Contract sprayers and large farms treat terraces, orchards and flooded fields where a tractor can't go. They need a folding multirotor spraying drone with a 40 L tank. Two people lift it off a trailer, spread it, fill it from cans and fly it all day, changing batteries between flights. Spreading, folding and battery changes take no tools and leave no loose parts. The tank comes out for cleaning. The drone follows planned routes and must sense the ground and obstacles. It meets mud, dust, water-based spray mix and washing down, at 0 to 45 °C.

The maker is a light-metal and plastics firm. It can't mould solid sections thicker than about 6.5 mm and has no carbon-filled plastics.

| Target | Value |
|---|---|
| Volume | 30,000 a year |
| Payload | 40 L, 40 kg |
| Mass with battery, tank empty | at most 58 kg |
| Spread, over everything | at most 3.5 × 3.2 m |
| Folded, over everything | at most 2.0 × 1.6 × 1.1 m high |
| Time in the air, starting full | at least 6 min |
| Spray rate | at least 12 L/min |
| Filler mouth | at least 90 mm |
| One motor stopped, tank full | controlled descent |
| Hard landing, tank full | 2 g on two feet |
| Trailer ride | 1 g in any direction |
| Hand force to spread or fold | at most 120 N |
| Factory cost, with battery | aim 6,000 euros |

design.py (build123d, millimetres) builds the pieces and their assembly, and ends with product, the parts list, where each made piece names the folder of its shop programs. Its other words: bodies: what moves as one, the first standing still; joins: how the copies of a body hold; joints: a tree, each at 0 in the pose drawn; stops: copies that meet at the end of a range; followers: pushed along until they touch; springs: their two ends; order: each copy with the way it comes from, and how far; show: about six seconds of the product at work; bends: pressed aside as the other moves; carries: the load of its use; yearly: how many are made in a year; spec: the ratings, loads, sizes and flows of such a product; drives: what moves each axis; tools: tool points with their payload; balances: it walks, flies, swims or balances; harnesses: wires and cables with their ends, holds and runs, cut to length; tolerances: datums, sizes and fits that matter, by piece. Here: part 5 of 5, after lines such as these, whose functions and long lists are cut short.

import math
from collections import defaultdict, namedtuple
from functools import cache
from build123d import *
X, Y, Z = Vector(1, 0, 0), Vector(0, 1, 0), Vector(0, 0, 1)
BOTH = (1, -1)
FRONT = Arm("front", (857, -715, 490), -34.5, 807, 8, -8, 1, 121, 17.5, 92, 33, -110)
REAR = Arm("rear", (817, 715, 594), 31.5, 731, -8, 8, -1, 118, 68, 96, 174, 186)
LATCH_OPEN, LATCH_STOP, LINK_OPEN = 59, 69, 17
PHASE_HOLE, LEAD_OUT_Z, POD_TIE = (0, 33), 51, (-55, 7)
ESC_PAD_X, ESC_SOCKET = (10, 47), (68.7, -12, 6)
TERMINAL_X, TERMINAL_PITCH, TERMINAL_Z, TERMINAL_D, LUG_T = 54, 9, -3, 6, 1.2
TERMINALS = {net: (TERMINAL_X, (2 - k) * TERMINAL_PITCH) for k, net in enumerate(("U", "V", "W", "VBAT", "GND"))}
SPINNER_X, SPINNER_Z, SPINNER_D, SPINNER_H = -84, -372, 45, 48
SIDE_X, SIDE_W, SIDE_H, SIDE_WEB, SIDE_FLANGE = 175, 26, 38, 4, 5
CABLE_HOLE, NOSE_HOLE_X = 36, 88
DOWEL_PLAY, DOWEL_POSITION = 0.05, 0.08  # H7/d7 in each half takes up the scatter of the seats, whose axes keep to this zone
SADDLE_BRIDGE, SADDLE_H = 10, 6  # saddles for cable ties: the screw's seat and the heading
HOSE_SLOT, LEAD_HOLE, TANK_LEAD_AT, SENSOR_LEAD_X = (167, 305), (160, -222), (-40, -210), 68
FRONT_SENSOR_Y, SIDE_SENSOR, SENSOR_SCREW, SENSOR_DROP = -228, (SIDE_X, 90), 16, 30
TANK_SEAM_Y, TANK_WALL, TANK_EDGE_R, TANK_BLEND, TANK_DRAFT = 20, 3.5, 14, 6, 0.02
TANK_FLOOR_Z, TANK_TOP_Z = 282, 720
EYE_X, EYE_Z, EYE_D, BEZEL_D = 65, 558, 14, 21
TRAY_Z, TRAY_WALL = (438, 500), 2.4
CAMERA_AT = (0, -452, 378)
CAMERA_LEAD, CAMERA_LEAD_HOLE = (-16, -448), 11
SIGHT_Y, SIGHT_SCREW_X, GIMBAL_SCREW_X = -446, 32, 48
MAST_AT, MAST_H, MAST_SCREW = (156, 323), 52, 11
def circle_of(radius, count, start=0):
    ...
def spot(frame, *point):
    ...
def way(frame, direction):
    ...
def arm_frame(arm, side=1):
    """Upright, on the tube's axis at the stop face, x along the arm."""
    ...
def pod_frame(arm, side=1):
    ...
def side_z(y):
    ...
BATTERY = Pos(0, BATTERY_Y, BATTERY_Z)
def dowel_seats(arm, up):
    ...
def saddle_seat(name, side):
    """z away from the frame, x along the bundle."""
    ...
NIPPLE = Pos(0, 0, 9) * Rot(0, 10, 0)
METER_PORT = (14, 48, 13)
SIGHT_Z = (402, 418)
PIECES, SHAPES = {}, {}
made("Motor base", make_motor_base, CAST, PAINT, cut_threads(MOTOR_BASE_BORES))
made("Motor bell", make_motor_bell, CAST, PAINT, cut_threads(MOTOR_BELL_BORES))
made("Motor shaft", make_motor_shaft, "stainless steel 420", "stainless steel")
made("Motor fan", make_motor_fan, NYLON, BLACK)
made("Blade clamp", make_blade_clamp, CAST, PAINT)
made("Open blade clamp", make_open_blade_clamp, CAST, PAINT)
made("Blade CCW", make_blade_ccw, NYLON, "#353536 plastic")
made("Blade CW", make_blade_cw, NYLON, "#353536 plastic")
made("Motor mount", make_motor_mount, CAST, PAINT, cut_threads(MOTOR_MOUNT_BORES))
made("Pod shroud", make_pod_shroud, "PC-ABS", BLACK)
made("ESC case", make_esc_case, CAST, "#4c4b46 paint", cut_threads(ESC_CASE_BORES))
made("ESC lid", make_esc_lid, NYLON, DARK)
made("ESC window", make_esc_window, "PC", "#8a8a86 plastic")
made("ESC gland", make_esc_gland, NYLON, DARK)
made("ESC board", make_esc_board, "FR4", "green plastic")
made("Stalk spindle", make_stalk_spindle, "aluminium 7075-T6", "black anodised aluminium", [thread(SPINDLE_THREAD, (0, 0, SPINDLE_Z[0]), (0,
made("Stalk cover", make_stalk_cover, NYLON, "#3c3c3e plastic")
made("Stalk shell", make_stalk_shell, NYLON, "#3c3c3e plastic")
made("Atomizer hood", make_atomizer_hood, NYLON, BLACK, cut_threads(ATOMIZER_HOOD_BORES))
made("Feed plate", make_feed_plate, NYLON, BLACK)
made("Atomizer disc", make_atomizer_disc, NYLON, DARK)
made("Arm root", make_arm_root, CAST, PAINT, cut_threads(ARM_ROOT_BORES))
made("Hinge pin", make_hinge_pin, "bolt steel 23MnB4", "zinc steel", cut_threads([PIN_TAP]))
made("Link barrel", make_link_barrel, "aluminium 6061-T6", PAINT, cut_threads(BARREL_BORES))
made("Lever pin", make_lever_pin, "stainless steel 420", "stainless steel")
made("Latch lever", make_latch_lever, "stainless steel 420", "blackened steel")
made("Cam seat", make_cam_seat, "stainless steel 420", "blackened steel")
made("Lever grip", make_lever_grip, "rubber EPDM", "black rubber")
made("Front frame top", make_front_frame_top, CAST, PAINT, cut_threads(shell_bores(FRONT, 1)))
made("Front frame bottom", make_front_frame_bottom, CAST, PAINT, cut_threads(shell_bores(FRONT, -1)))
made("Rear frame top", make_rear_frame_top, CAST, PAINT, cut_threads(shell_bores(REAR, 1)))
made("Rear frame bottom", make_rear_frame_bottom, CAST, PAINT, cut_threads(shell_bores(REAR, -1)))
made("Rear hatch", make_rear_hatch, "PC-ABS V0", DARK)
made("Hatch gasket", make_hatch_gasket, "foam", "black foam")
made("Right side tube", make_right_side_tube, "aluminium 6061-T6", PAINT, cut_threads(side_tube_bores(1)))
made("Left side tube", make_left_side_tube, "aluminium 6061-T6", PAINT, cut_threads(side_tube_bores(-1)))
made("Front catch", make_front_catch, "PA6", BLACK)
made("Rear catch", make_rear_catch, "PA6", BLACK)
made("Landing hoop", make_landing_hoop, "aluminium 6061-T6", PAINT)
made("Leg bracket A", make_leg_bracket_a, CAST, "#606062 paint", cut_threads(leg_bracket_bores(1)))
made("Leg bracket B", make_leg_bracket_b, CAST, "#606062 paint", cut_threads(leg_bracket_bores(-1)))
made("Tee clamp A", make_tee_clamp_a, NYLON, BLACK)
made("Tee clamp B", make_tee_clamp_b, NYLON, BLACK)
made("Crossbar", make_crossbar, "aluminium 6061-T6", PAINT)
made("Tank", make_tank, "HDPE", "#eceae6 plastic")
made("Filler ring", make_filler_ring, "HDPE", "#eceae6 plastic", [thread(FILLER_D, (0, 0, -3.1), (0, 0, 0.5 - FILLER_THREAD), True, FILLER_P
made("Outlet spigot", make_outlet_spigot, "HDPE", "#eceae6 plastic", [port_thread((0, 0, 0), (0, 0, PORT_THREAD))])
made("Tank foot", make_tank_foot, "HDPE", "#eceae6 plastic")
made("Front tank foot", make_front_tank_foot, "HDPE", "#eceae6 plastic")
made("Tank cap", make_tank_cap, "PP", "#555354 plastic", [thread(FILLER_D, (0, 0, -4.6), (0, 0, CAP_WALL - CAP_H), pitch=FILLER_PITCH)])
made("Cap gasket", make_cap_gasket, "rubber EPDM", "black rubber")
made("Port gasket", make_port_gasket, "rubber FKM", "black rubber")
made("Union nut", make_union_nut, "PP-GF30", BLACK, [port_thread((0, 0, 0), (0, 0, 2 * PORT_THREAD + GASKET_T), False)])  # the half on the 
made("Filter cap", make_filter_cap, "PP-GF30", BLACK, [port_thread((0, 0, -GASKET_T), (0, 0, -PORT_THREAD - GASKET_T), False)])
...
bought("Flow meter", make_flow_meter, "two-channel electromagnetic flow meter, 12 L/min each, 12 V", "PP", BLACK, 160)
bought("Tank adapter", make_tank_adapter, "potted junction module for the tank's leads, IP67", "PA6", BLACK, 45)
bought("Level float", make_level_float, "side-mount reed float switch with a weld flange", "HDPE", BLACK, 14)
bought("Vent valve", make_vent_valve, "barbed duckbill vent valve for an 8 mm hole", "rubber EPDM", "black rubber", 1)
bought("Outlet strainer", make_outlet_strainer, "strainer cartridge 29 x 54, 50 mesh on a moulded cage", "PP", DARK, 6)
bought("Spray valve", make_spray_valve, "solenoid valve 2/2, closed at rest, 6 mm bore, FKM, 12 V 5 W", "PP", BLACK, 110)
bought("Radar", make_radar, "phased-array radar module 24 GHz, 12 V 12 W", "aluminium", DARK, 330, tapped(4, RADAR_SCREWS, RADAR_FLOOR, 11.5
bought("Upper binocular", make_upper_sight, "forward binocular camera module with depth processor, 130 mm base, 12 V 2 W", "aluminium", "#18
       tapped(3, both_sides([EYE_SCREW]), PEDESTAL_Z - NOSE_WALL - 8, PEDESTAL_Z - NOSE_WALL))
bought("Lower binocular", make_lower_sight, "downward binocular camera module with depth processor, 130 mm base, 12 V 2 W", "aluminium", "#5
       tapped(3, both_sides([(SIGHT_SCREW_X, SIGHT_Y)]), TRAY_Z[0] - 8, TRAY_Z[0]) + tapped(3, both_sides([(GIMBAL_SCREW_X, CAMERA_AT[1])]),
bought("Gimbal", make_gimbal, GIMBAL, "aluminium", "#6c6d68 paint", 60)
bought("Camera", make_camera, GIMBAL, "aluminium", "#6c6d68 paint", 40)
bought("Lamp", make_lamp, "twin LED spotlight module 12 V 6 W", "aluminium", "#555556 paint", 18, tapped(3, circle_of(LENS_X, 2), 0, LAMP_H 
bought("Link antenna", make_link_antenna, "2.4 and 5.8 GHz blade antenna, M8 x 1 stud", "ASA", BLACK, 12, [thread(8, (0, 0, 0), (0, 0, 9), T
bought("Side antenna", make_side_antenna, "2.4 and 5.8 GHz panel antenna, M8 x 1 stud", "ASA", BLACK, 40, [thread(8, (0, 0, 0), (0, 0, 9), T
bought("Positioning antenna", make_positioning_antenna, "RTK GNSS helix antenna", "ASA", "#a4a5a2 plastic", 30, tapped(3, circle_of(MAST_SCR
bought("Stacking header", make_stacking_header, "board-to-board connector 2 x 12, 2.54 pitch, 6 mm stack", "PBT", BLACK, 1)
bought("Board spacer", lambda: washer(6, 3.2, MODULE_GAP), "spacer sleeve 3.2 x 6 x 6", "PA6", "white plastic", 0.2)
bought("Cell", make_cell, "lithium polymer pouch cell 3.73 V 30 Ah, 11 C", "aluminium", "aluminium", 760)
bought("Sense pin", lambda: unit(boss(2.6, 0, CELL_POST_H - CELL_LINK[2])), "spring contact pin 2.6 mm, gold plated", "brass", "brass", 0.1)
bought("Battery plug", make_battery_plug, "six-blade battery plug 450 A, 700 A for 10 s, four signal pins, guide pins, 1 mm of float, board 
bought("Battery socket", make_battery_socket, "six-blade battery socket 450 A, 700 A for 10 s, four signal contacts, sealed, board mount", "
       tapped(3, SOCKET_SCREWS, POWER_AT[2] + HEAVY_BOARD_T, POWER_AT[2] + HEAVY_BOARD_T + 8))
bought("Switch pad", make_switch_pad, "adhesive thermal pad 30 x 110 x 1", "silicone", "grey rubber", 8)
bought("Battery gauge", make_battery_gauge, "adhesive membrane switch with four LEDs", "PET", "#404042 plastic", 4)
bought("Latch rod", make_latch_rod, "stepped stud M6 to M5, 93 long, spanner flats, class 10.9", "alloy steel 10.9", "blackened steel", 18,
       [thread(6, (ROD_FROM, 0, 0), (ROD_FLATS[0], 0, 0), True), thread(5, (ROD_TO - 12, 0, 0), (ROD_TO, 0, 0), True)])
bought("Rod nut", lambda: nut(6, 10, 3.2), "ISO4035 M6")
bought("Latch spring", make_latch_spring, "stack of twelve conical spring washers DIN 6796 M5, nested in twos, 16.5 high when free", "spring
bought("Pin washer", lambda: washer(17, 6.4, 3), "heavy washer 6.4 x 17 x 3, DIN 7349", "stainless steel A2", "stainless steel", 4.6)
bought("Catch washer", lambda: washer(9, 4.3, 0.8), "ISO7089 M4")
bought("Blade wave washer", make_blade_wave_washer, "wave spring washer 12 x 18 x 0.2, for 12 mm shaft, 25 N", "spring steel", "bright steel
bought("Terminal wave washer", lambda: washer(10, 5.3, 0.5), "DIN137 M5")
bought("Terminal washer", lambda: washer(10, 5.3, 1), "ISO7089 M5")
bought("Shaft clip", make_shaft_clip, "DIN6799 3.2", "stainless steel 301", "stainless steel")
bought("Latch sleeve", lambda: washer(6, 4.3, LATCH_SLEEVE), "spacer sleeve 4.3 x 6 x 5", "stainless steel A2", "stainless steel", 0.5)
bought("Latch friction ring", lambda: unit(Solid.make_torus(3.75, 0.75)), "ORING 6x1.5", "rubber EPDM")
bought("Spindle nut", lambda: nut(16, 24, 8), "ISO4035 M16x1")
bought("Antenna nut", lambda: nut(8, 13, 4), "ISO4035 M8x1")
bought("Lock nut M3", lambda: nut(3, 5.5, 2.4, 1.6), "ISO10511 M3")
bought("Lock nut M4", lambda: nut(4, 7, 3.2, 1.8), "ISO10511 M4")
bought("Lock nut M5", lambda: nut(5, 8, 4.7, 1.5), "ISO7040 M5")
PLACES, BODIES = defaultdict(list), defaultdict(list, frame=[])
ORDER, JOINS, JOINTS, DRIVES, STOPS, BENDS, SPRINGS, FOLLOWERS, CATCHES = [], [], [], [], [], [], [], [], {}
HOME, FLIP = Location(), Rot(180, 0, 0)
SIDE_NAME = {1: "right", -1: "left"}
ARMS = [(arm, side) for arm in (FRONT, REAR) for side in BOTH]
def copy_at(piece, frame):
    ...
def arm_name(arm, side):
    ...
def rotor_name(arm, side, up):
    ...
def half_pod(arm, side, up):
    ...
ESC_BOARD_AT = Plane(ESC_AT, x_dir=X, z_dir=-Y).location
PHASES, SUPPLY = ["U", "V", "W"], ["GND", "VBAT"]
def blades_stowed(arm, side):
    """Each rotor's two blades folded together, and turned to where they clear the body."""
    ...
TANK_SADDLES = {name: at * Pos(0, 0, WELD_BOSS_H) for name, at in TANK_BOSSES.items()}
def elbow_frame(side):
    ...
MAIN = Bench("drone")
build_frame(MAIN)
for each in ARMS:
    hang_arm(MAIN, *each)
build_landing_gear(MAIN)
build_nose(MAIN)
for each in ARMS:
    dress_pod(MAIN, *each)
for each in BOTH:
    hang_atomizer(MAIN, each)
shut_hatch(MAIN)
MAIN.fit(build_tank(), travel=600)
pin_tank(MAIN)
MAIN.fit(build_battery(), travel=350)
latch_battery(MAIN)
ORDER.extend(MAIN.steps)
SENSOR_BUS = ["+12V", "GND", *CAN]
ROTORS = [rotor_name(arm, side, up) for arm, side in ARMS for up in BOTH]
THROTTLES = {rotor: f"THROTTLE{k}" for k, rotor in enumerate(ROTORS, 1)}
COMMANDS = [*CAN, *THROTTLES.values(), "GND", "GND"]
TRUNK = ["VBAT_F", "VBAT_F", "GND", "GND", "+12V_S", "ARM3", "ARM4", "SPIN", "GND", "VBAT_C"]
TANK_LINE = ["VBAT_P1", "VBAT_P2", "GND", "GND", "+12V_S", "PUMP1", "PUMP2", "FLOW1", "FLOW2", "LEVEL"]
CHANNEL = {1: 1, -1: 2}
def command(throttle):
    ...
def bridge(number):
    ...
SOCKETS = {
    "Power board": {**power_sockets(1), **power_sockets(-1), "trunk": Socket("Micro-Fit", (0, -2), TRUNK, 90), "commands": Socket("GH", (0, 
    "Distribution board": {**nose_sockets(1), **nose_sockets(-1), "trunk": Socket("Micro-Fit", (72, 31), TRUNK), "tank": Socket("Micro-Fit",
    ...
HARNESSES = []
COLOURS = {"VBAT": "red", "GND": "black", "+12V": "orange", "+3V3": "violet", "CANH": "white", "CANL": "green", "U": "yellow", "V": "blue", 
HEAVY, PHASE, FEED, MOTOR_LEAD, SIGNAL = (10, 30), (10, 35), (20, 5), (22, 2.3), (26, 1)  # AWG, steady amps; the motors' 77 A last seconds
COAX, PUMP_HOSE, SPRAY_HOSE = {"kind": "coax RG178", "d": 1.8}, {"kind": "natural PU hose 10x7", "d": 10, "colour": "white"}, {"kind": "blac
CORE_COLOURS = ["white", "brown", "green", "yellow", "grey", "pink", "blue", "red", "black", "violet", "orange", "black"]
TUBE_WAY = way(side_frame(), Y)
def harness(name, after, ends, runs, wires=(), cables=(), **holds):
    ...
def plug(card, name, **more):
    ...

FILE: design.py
def end_on(piece, number, at, out, by="lead", **more):
    """An end, in the coordinates of the piece that carries it."""
    frame = PLACES[piece][number - 1]
    return {"on": f"{piece}-{number}", "by": by, "at": list(spot(frame, *at)), "out": list(way(frame, out)), **more}


def cores(start, end, nets, supply=SIGNAL, signal=SIGNAL):
    """Pin to pin; the battery's rails and the phases take the supply's size."""
    wires = []
    for k, net in enumerate(nets, 1):
        rail = net.split("_")[0]
        gauge, amps = supply if rail in ("VBAT", "GND", *PHASES) else signal
        wires.append([net, f"{start}.{k}", f"{end}.{k}", f"AWG{gauge} silicone {COLOURS.get(rail, ('grey', 'blue', 'yellow')[k % 3])}", amps])
    return wires


def line(kind, start="in", end="out"):
    return {"colour": "black", **kind, "from": start, "to": end}


def pairs(start, end, nets, skip=0):
    """A screened cable of twisted pairs; at its start it skips so many pins."""
    return line({"kind": f"{len(nets) // 2}x2x0.08 screened cable", "cores": [[net, str(k + skip), str(k), CORE_COLOURS[k - 1], 0.4] for k, net in enumerate(nets, 1)]}, start, end)


def lugs(frame, nets, **more):
    """Ring lugs on a speed controller's terminals."""
    pins = {str(k): list(spot(frame, *TERMINALS[net], TERMINAL_Z)) for k, net in enumerate(nets, 1)}
    middle = [sum(along) / len(nets) for along in zip(*pins.values())]
    return {"on": copy_at("Terminal strip", frame), "by": "ring M4", "at": middle, "pins": pins, "out": list(way(frame, X)), "row": list(way(frame, -Z)), **more}


def tied(seat, across):
    """A tie round a bundle and the bridge of a saddle."""
    return {"tie": copy_at("Tie saddle", seat), "at": list(spot(seat, SADDLE_BRIDGE, 0, SADDLE_H + across / 2)), "along": list(way(seat, X))}


class Route:
    """Holds and runs, given in a frame; side -1 mirrors them."""

    def __init__(self, frame=HOME, side=1):
        self.frame, self.side = frame, side

    def at(self, point):
        x, y, z = point
        return list(spot(self.frame, self.side * x, y, z))

    def along(self, direction):
        return list((Vector(self.at(direction)) - self.frame.position).normalized())

    def hold(self, at, along, **by):
        return {"at": self.at(at), "along": self.along(along), **by}

    def run(self, *via, cover=None):
        via = [step if isinstance(step, (str, int)) else self.at(step) for step in via]
        return {"via": via, "cover": cover} if cover else via


def by_tube(y, across=0, up=0):
    return SIDE_X + across, y, side_z(y) + up


def arm_slack(arm, start=0):
    """A slow coil in the arm's tube, which folding draws out."""
    return [spot(arm_frame(arm), 90 + (arm.length - 240) * k / 10, *at) for k, at in enumerate((circle_of(14, 4, start) * 3)[:11])]


def wire_arm(arm, side):
    """Laid in the open frame; the arm is slid over its tail."""
    name, n, pod, body = arm_name(arm, side), CHANNEL[side], Route(pod_frame(arm, side)), Route(side=side)
    ends, wires, cables, runs = {"bus": plug("Power board", f"{name} bus")}, [], [], []
    holds = {"frame": tied(saddle_seat(f"{arm.name} arm", side), 15), "pod": pod.hold((POD_TIE[0], 0, 8), X, tie=copy_at("Motor mount", pod.frame), after=f"@{name} arm")}
    for up, level, to_plug in zip(BOTH, ("upper", "lower"), (45, 57) if arm is FRONT else (48, 63)):
        half, rotor = Route(half_pod(arm, side, up)), rotor_name(arm, side, up)
        esc, later = half.frame * ESC_BOARD_AT, {"after": f"@{name} arm"}
        stator = {"on": copy_at("Stator", half.frame), "by": "lead", "at": half.at((*PHASE_HOLE, LEAD_OUT_Z)), "out": half.along(-Z)}
        harness(f"{rotor} phases", f"@{rotor} controller", {"stator": stator, "esc": lugs(esc, PHASES)},
                [half.run("stator", 84, (2, 35, 33), (3, 44, 19), (-6, 55, 12), (-22, 59, 10), "esc")], cores("stator", "esc", PHASES, PHASE))
        ends |= {level: lugs(esc, SUPPLY, **later), f"{level} plug": plug("Power board", rotor),
                 f"{level} signal": {"on": copy_at("Signal socket", esc), "by": "M5 4", "at": list(spot(esc, *ESC_SOCKET)), "out": half.along(X), "keyed": "label", **later}}
        wires += cores(f"{level} plug", level, SOCKETS["Power board"][rotor].nets, HEAVY)
        cables.append(pairs("bus", f"{level} signal", command(THROTTLES[rotor]), 4 * (up < 0)))
        runs += [half.run("pod", 126, (-30, 6, 10 * up), (-13, 22, 3 * up - 1), (-5, 42, -2), (-12, 56, -9), (-25, 59, -13), level), body.run("frame", to_plug, f"{level} plug"),
                 half.run("pod", 138, (-30, 3, 9 * up), (-3, 6, 4 * up - 3), (16, 17, -7), (18, 35, -10), (4, 46, -11), f"{level} signal")]
    mouth = spot(arm_frame(arm), 0, 0, 5)
    if arm is FRONT:
        holds["hinge"] = tied(saddle_seat("front hinge", side), 15)
        runs += [body.run("frame", 134, (85, 345, 612), (40, 360, 620), "bus"),
                 body.run("frame", 588, (142, 322, 602), (163, 308, 599), *[by_tube(y, up=-2) for y in range(275, -200, -58)], "hinge", 875, mouth, *arm_slack(arm, 270), "pod", cover="braid")]
    else:
        atomizer = f"{SIDE_NAME[side]} atomizer"
        ends |= {"atomizer plug": plug("Power board", atomizer), "atomizer": end_on("Atomizer motor", n, (8, 0, SPINNER_H), Z, "Superseal 3", after=f"@{atomizer} head", fitted_in_place=True)}
        wires += cores("atomizer plug", "atomizer", SOCKETS["Power board"][atomizer].nets, FEED, (22, 1))
        holds["stalk"] = pod.hold((-30, 14, -242), (-0.6, 0, -0.8), by="tape", on=f"Stalk shell-{n}", after=f"@{atomizer} head")
        runs += [body.run("frame", 146, (100, 384, 606), (46, 382, 620), "bus"), body.run("frame", 138, (100, 394, 605), (42, 398, 616), "atomizer plug"),
                 body.run("frame", 845, (131, 347, 585), (145, 331, 587), (168, 323, 594), mouth, *arm_slack(arm, 270), "pod", cover="braid"),
                 pod.run("pod", 294, (-20, 0, 8), (-5, 0, -20), (-4, 0, -60), (-4, 0, -190), "stalk", 84, (-58, 8, -278), "atomizer", cover="sleeve")]
    return harness(f"{name} loom", "Spray valve-2", ends, runs, wires, cables, **holds)


def wire_frame(loom, side):
    """The branches of a front loom that run to the distribution board."""
    name, n, body = SIDE_NAME[side], CHANNEL[side], Route(side=side)
    coupling = {"on": "Rear frame top-1", "by": "SMA", "at": body.at((127, 384, 621.2)), "after": "@rear deck"}
    signals = {"load": bridge(n), "valve": ["+12V_AUX", f"COIL{n}"], "detector": ["+12V_S", "GND", f"ARM{n}"]}
    ends = {"load": end_on("Side load sensor", n, (0, -24 * side, -SENSOR_DROP), Y * -side, "M5 4"), "valve": end_on("Spray valve", n, (0, 13, -44), Y, "M5 2"),
            "detector": end_on("Arm detector", n, (0, 0, -20), -Z), "side antenna": end_on("Side antenna", n, (0, 0, 9), Z, "SMA"),
            "RTK": {**coupling, "out": list(-Y)}}
    sockets, tails = {what: f"{name} {what}" for what in ends}, [70, 80, 60, 42, 46, 47, 90, 102]
    runs = [body.run("front", 42, "nose", cover="braid"), body.run("front", 110, (98, -245, 488), (128, -212, 502), "side antenna"),
            body.run("front", 100, (104, -254, 476), (138, -250, 472), "detector", cover="sleeve"),
            body.run("front", 165, (108, -242, 478), (148, -228, 475), (*LEAD_HOLE, 459), (162, -205, 449), "under", 182, (160, -122, 458), (157, -75, 503), "first", 72, "load", cover="sleeve"),
            body.run("first", 115, (157, 6, 515), (159, 8, 485), "valve", cover="sleeve"),
            body.run("front", 128, (104, -250, 488), (150, -250, 486), (172, -240, 482), "hinge", cover="braid"),
            body.run("frame", 58, "RTK")]
    if side > 0:
        ends |= {"trunk": plug("Power board", "trunk"), "front load": end_on("Front load sensor", 1, (24, 0, 6), X, "M5 4", after="Front load sensor-1")}
        wires = cores("trunk", "trunk plug", TRUNK, FEED) + cores("front load plug", "front load", bridge(3))
        runs += [body.run("front", 92, (84, -248, 488), (70, -230, 506), (SENSOR_LEAD_X, FRONT_SENSOR_Y, 522), "front load", cover="sleeve"),
                 body.run("frame", 145, (88, 342, 612), (50, 366, 618), (14, 368, 620), "trunk", cover="braid")]
    else:
        ends |= {"tank": end_on("Tank adapter", 1, (27.5, -8, 8), X, "push-pull 10", after="@tank"), "rear radar": end_on("Radar", 1, (0, 0, 2.5), -Z, "JST GH 4", after="@rear radar"),
                 "commands": plug("Power board", "commands")}
        loom["cables"].append(pairs("commands plug", "commands", COMMANDS))
        wires = cores("rear radar plug", "rear radar", SENSOR_BUS) + cores("tank plug", "tank", TANK_LINE, MOTOR_LEAD)
        runs += [body.run("front", 175, (75, -245, 486), (50, -216, 482), (40, -207, 459), (58, -204, 432), "tank", cover="braid"),
                 body.run("frame", 148, (96, 340, 601), (76, 346, 598), (66, 347, 577), (14, 378, 574), "rear radar", cover="sleeve"),
                 body.run("frame", 170, (88, 348, 614), (56, 372, 620), (20, 398, 620), "commands")]
    for what, length in zip(list(ends), tails):
        ends[f"{what} plug"] = plug("Distribution board", sockets.get(what, what), after="@nose tray")
        runs.append(body.run("nose", length, f"{what} plug"))
        wires += cores(f"{what} plug", what, signals.get(what, []))
    loom["ends"] |= ends
    loom["runs"] += runs
    loom["wires"] += wires
    loom["cables"] += [line(COAX, f"{what} plug", what) for what in ("RTK", "side antenna")]
    loom["holds"] |= {"nose": body.hold((NOSE_HOLE_X - 2, -314, 488), (-0.2, -1, 0.1)), "front": tied(saddle_seat("front", side), 9), "under": tied(saddle_seat("under", side), 4),
                      "first": body.hold(by_tube(-18, -15), TUBE_WAY, tie=f"{name.title()} side tube-1")}
    harness(f"{name} RTK pigtail", "@rear deck", {"in": {**coupling, "out": list(Y), "mates": f"{loom['name']}.RTK"}, "out": end_on("Positioning antenna", n, (0, 0, 0), -Z)},
            [body.run("in", 205, (113, 410, 616), (101, 392, 615), (110, 345, 617), (140, 328, 613), (*MAST_AT, 627), "out")], cables=[line(COAX)])
    harness(f"rear {name} detector", "Spray valve-2", {"plug": plug("Power board", f"{name} detector"), "detector": end_on("Arm detector", n + 2, (0, 0, -20), -Z)},
            [body.run("detector", 100, (150, 332, 576), (126, 344, 570), "floor", 144, (88, 422, 588), (40, 420, 606), "plug", cover="sleeve")],
            cores("plug", "detector", SOCKETS["Power board"][f"{name} detector"].nets), floor=body.hold((98, 380, 565.5), (-0.2, 1, 0), by="tape", on="Rear frame bottom-1"))


def nose_lead(name, after, end, side, *via):
    nets = SOCKETS["Distribution board"][name].nets
    ends, route = {"in": plug("Distribution board", name), "out": end}, Route(side=side)
    if "antenna" in name:
        harness(name, after, ends, [route.run("in", *via, "out")], cables=[line(COAX)])
    elif name == "camera":
        harness(name, after, ends, [route.run("in", *via, "out")], cables=[pairs("in", "out", nets)])
    else:
        harness(name, after, ends, [route.run("in", *via, "out", cover="sleeve")], cores("in", "out", nets))


def wire_nose():
    """The cover's leads are long enough to be plugged in before it shuts."""
    for side, n in CHANNEL.items():
        nose_lead(f"{SIDE_NAME[side]} link antenna", "@nose boards", end_on("Link antenna", n, (0, 0, 9), Z), side, 130, (92, -425, 496), (105, -439, 470), (106, -438, 440))
        nose_lead(f"{SIDE_NAME[side]} lamp", "@nose tray", end_on("Lamp", n, (0, 0, 0), -Z), side, 148, (54, -410, 488), (70, -396, 508), (94, -410, 515), (101, -440, 512))
    nose_lead("lower binocular", "@nose boards", end_on("Lower binocular", 1, (0, SIGHT_Y, TRAY_Z[0]), Z), 1, 80, (0, -428, 478), (0, -445, 460))
    nose_lead("camera", "@nose boards", end_on("Gimbal", 1, Vector(*CAMERA_LEAD, SIGHT_Z[0]) - CAMERA_AT, Z), -1, 156, (16, -408, 480), (16, -429, 499), (16, -451, 478), (16, -448, 430))
    nose_lead("upper binocular", "@nose tray", end_on("Upper binocular", 1, (24, -402, EYE_Z), Y), 1, 180, (24, -410, 490), (24, -360, 510), (24, -362, 548))
    nose_lead("front radar", "@nose tray", end_on("Radar", 2, (0, 0, 2.5), -Z), -1, 225, (26, -412, 488), (56, -370, 502), (36, -330, 522), (4, -352, 552))


def lay_hoses(side):
    """Pump, flow meter, valve, and through the rear arm and the motor's hollow shaft to the atomizer."""
    def fitting(piece, at, out, number=CHANNEL[side]):
        return end_on(piece, number, at, out, "fitting")

    name, body, pod, (x, y, z) = SIDE_NAME[side], Route(side=side), pod_frame(REAR), METER_PORT
    harness(f"{name} pump hose", f"@{name} pump unit", {"in": fitting("Pump elbow", (20, 0, 12), X), "out": fitting("Flow meter", (side * x, -y, z), -Y, 1)},
            [body.run("in", 145, (30, -39, 249), (19, -68, 254), (15, -97, 275), "out")], cables=[line(PUMP_HOSE)])
    harness(f"{name} valve hose", "@tank", {"in": fitting("Flow meter", (side * x, y, z), Y, 1), "out": fitting("Spray valve", (0, -17.5, -20), -Y)},
            [body.run("in", 268, (52, -192, 424), (110, -188, 420), (150, -172, 425), (172, -140, 444), "out")], cables=[line(PUMP_HOSE)])
    stalk = [spot(pod, along, 0, up) for along, up in ((-70, -9), (-30, -6), (-8, -15), (2, -40), (2, -190), (-4, -218), (-20, -252), (-39, -290))]
    harness(f"{name} spray hose", f"@{name} atomizer head", {"in": fitting("Spray valve", (0, 17.5, -20), Y), "out": fitting("Feed nipple", spot(NIPPLE, 0, 0, 28), way(NIPPLE, Z))},
            [body.run("in", 104, "first", 115, "second", 1356, (172, 215, 549), (166, 275, 547), (170, 312, 568), spot(arm_frame(REAR), 0, 0, -10), *arm_slack(REAR, 90), *stalk, "out")],
            cables=[line(SPRAY_HOSE)], **{hold: body.hold(by_tube(y, up=-24), TUBE_WAY, tie=f"{name.title()} side tube-1") for hold, y in (("first", 40), ("second", 150))})


def wire_tank():
    """Leads that are potted into the adapter on the tank's front wall."""
    tank = Route()
    ends = {"adapter": end_on("Tank adapter", 1, (-27.5, -12, 10), -X, "mould"), "float": end_on("Level float", 1, (0, 0, 12), Z)}
    wires = [["LEVEL", "adapter.7", "float.1", "AWG26 silicone grey"], ["GND", "adapter.8", "float.2", "AWG26 silicone black"]]
    for side, n in CHANNEL.items():
        ends[SIDE_NAME[side]] = end_on("Pump drive", n, (0, 25 * side, 88), Y * side)
        wires += [[net, f"adapter.{3 * n + k}", *rest] for k, (net, _, *rest) in enumerate(cores("adapter", SIDE_NAME[side], [f"VBAT_P{n}", "GND", f"PUMP{n}"], MOTOR_LEAD), -2)]
    harness("pump leads", "@left pump unit", ends,
            [tank.run("adapter", 150, (-82, -104, 284), (-92, -66, 266), "near", cover="braid"), tank.run("near", 104, (-108, -48, 262), (-128, -34, 238), "left", cover="sleeve"),
             tank.run("near", 130, "far", 104, (108, -48, 262), (128, -34, 238), "right", cover="sleeve"),
             tank.run("far", 148, (86, -32, 276), "tail", 145, (62, 146, 280), (60, 170, 306), "float", cover="sleeve")],
            wires, **{hold: tied(seat, 5) for hold, seat in TANK_SADDLES.items()})
    harness("flow meter lead", "@left pump unit", {"adapter": end_on("Tank adapter", 1, (-10, -17.5, 10), -Y, "mould"), "meter": end_on("Flow meter", 1, (-27, 10, 20), -X)},
            [tank.run("adapter", 50, "meter", cover="sleeve")], cores("adapter", "meter", ["+12V_S", "GND", "FLOW1", "FLOW2"]))


for each in BOTH:
    wire_frame(wire_arm(FRONT, each), each)
    wire_arm(REAR, each)
    lay_hoses(each)
wire_nose()
wire_tank()
harness("battery gauge", "@battery board", {"plug": plug("Battery board", "gauge"), "gauge": end_on("Battery gauge", 1, (0, 0, 0), -Z)},
        [Route(BATTERY).run("plug", 145, (42, -30, 28), (22, 0, 30), (0, -32, 36), "gauge")], cores("plug", "gauge", SOCKETS["Battery board"]["gauge"].nets))

def copies(piece):
    shape = SHAPES[piece]()
    return [at * shape for at in PLACES[piece]]


if __name__ == "__main__":
    assembly = Compound(children=[
        *copies("Motor base"),  # Motor base
        *copies("Motor bell"),  # Motor bell
        *copies("Motor shaft"),  # Motor shaft
        *copies("Motor fan"),  # Motor fan
        *copies("Blade clamp"),  # Blade clamp
        *copies("Open blade clamp"),  # Open blade clamp
        *copies("Blade CCW"),  # Blade CCW
        *copies("Blade CW"),  # Blade CW
        *copies("Motor mount"),  # Motor mount
        *copies("Pod shroud"),  # Pod shroud
        *copies("ESC case"),  # ESC case
        *copies("ESC lid"),  # ESC lid
        *copies("ESC window"),  # ESC window
        *copies("ESC gland"),  # ESC gland
        *copies("ESC board"),  # ESC board
        *copies("Stalk spindle"),  # Stalk spindle
        *copies("Stalk cover"),  # Stalk cover
        *copies("Stalk shell"),  # Stalk shell
        *copies("Atomizer hood"),  # Atomizer hood
        *copies("Feed plate"),  # Feed plate
        *copies("Atomizer disc"),  # Atomizer disc
        *copies("Arm root"),  # Arm root
        *copies("Hinge pin"),  # Hinge pin
        *copies("Link barrel"),  # Link barrel
        *copies("Lever pin"),  # Lever pin
        *copies("Latch lever"),  # Latch lever
        *copies("Cam seat"),  # Cam seat
        *copies("Lever grip"),  # Lever grip
        *copies("Front frame top"),  # Front frame top
        *copies("Front frame bottom"),  # Front frame bottom
        *copies("Rear frame top"),  # Rear frame top
        *copies("Rear frame bottom"),  # Rear frame bottom
        *copies("Rear hatch"),  # Rear hatch
        *copies("Hatch gasket"),  # Hatch gasket
        *copies("Right side tube"),  # Right side tube
        *copies("Left side tube"),  # Left side tube
        *copies("Front catch"),  # Front catch
        *copies("Rear catch"),  # Rear catch
        *copies("Landing hoop"),  # Landing hoop
        *copies("Leg bracket A"),  # Leg bracket A
        *copies("Leg bracket B"),  # Leg bracket B
        *copies("Tee clamp A"),  # Tee clamp A
        *copies("Tee clamp B"),  # Tee clamp B
        *copies("Crossbar"),  # Crossbar
        *copies("Tank"),  # Tank
        *copies("Filler ring"),  # Filler ring
        *copies("Outlet spigot"),  # Outlet spigot
        *copies("Tank foot"),  # Tank foot
        *copies("Front tank foot"),  # Front tank foot
        *copies("Tank cap"),  # Tank cap
        *copies("Cap gasket"),  # Cap gasket
        *copies("Port gasket"),  # Port gasket
        *copies("Union nut"),  # Union nut
        *copies("Filter cap"),  # Filter cap
        *copies("Outlet tee"),  # Outlet tee
        *copies("Pump housing"),  # Pump housing
        *copies("Impeller"),  # Impeller
        *copies("Nose cover"),  # Nose cover
        *copies("Nose tray"),  # Nose tray
        *copies("Radar base"),  # Radar base
        *copies("Radome"),  # Radome
        *copies("Lamp lens"),  # Lamp lens
        *copies("Eye bezel"),  # Eye bezel
        *copies("Antenna mast"),  # Antenna mast
        *copies("Distribution board"),  # Distribution board
        *copies("Avionics board"),  # Avionics board
        *copies("Spray board"),  # Spray board
        *copies("Radio board"),  # Radio board
        *copies("Power board"),  # Power board
        *copies("Module case"),  # Module case
        *copies("Battery case"),  # Battery case
        *copies("Battery lid"),  # Battery lid
        *copies("Battery handle"),  # Battery handle
        *copies("Cell link"),  # Cell link
        *copies("Fusible link"),  # Fusible link
        *copies("Cell post"),  # Cell post
        *copies("Cell pad"),  # Cell pad
        *copies("Cell spacer"),  # Cell spacer
        *copies("Tab carrier"),  # Tab carrier
        *copies("Battery heat sink"),  # Battery heat sink
        *copies("Battery board"),  # Battery board
        *copies("Battery guide"),  # Battery guide
        *copies("Lower battery guide"),  # Lower battery guide
        *copies("Battery latch"),  # Battery latch
        *copies("Stator"),  # Stator
        *copies("Magnet ring"),  # Magnet ring
        *copies("Bearing outer ring"),  # Bearing outer ring
        *copies("Bearing inner ring"),  # Bearing inner ring
        *copies("Circlip"),  # Circlip
        *copies("Blade bolt"),  # Blade bolt
        *copies("Blade sleeve"),  # Blade sleeve
        *copies("Blade washer"),  # Blade washer
        *copies("Friction plate"),  # Friction plate
        *copies("Frame dowel"),  # Frame dowel
        *copies("Front arm tube"),  # Front arm tube
        *copies("Rear arm tube"),  # Rear arm tube
        *copies("Catch bumper"),  # Catch bumper
        *copies("Arm grommet"),  # Arm grommet
        *copies("Tie saddle"),  # Tie saddle
        *copies("Thermal pad"),  # Thermal pad
        *copies("Terminal strip"),  # Terminal strip
        *copies("Signal socket"),  # Signal socket
        *copies("ESC cushion"),  # ESC cushion
        *copies("Arm detector"),  # Arm detector
        *copies("Atomizer motor"),  # Atomizer motor
        *copies("Atomizer shaft"),  # Atomizer shaft
        *copies("Feed nipple"),  # Feed nipple
        *copies("Side load sensor"),  # Side load sensor
        *copies("Front load sensor"),  # Front load sensor
        *copies("Tank pin"),  # Tank pin
        *copies("Weld boss"),  # Weld boss
        *copies("Pump drive"),  # Pump drive
        *copies("Pump rotor"),  # Pump rotor
        *copies("Pump seal"),  # Pump seal
        *copies("Pump elbow"),  # Pump elbow
        *copies("Flow meter"),  # Flow meter
        *copies("Tank adapter"),  # Tank adapter
        *copies("Level float"),  # Level float
        *copies("Vent valve"),  # Vent valve
        *copies("Outlet strainer"),  # Outlet strainer
        *copies("Spray valve"),  # Spray valve
        *copies("Radar"),  # Radar
        *copies("Upper binocular"),  # Upper binocular
        *copies("Lower binocular"),  # Lower binocular
        *copies("Gimbal"),  # Gimbal
        *copies("Camera"),  # Camera
        *copies("Lamp"),  # Lamp
        *copies("Link antenna"),  # Link antenna
        *copies("Side antenna"),  # Side antenna
        *copies("Positioning antenna"),  # Positioning antenna
        *copies("Stacking header"),  # Stacking header
        *copies("Board spacer"),  # Board spacer
        *copies("Cell"),  # Cell
        *copies("Sense pin"),  # Sense pin
        *copies("Battery plug"),  # Battery plug
        *copies("Battery socket"),  # Battery socket
        *copies("Switch pad"),  # Switch pad
        *copies("Battery gauge"),  # Battery gauge
        *copies("Latch rod"),  # Latch rod
        *copies("Rod nut"),  # Rod nut
        *copies("Latch spring"),  # Latch spring
        *copies("Pin washer"),  # Pin washer
        *copies("Catch washer"),  # Catch washer
        *copies("Blade wave washer"),  # Blade wave washer
        *copies("Terminal wave washer"),  # Terminal wave washer
        *copies("Terminal washer"),  # Terminal washer
        *copies("Shaft clip"),  # Shaft clip
        *copies("Latch sleeve"),  # Latch sleeve
        *copies("Latch friction ring"),  # Latch friction ring
        *copies("Spindle nut"),  # Spindle nut
        *copies("Antenna nut"),  # Antenna nut
        *copies("Lock nut M3"),  # Lock nut M3
        *copies("Lock nut M4"),  # Lock nut M4
        *copies("Lock nut M5"),  # Lock nut M5
        *copies("Button screw M5x8"),  # Button screw M5x8
        *copies("Countersunk screw M3x8"),  # Countersunk screw M3x8
        *copies("Button screw M4x12"),  # Button screw M4x12
        *copies("Button screw M3x8"),  # Button screw M3x8
        *copies("Button screw M4x8"),  # Button screw M4x8
        *copies("Cap screw M4x8"),  # Cap screw M4x8
        *copies("Cap screw M3x60"),  # Cap screw M3x60
        *copies("Button screw M5x50"),  # Button screw M5x50
        *copies("Button screw M4x16"),  # Button screw M4x16
        *copies("Button screw M6x8"),  # Button screw M6x8
        *copies("Cap screw M5x10"),  # Cap screw M5x10
        *copies("Button screw M4x6"),  # Button screw M4x6
        *copies("Cap screw M4x40"),  # Cap screw M4x40
        *copies("Button screw M3x6"),  # Button screw M3x6
        *copies("Button screw M6x12"),  # Button screw M6x12
        *copies("Cap screw M5x50"),  # Cap screw M5x50
        *copies("Button screw M3x14"),  # Button screw M3x14
        *copies("Tapping screw 2.9x9.5"),  # Tapping screw 2.9x9.5
        *copies("Cap screw M3x6"),  # Cap screw M3x6
        *copies("Cap screw M4x10"),  # Cap screw M4x10
        *copies("Tapping screw 2.9x13"),  # Tapping screw 2.9x13
        *copies("Cap screw M3x8"),  # Cap screw M3x8
        *copies("Tapping screw 2.9x25"),  # Tapping screw 2.9x25
        *copies("Button screw M3x10"),  # Button screw M3x10
        *copies("Button screw M5x10"),  # Button screw M5x10
        *copies("Tapping screw 4.2x16"),  # Tapping screw 4.2x16
    ])

SPRAYING = [f"{side} {what}" for side in SIDE_NAME.values() for what in ("pump", "atomizer")]
TURNS = 4 * 360
product = {
    "name": "Folding coaxial eight-rotor spraying drone",
    "yearly": 30000,
    "pieces": PIECES,
    "bodies": dict(BODIES),
    "joins": JOINS,
    "joints": JOINTS,
    "stops": STOPS,
    "bends": BENDS,
    "springs": SPRINGS,
    "followers": FOLLOWERS,
    "drives": DRIVES,
    "tools": [{"on": "Tank-1", "at": [0, -20, 520], "payload_kg": 40}],
    "balances": True,
    "harnesses": HARNESSES,
    "order": ORDER,
    "tolerances": {f"{arm.name.title()} frame {half}": {"features": [{"at": list(Vector(seat.at) + seat.along * 2), "d": seat.d, "size": "H7", "position": DOWEL_POSITION} for seat in dowel_seats(arm, up)]}
                   for arm in (FRONT, REAR) for up, half in zip(BOTH, ("top", "bottom"))},
    "carries": [{"on": ["Tank-1"], "newtons": 392}],  # 40 L of liquid, which lies inside the tank
    "show": [{"move": {"camera": 60}, "seconds": 0.5},
             {"move": {**dict.fromkeys(ROTORS, TURNS), **dict.fromkeys(SPRAYING, 2 * TURNS)}, "seconds": 3, "steady": True},
             {"move": {joint: angle + TURNS * (joint in ROTORS) for each in ARMS for joint, angle in blades_stowed(*each).items()}, "seconds": 1},
             {"move": {f"{arm_name(*each)} latch": LATCH_OPEN for each in ARMS}, "seconds": 0.3},
             {"move": {f"{arm_name(*each)} link": LINK_OPEN for each in ARMS}, "seconds": 0.2},
             *[{"move": {f"{arm_name(arm, side)} arm": arm.fold for side in BOTH}, "seconds": 1} for arm in (FRONT, REAR)]],
    "spec": {"grams": 52000, "volts": 52.2, "watts": 12500,
             "loads": [{"on": "Motor mount-1", "newtons": 460, "way": [0, 0, 1], "at": list(FRONT.hub)},  # an arm's two rotors at full power
                       {"in": "Pump housing-1", "bar": 2.5}],
             "flows": [{"of": "water", "bar": 2.5, "in": [0, TANK_SEAM_Y, TANK_FLOOR_Z - 5], "out": list(spot(elbow_frame(side), 0, 0, -4)), "bore": 7} for side in BOTH]},
}
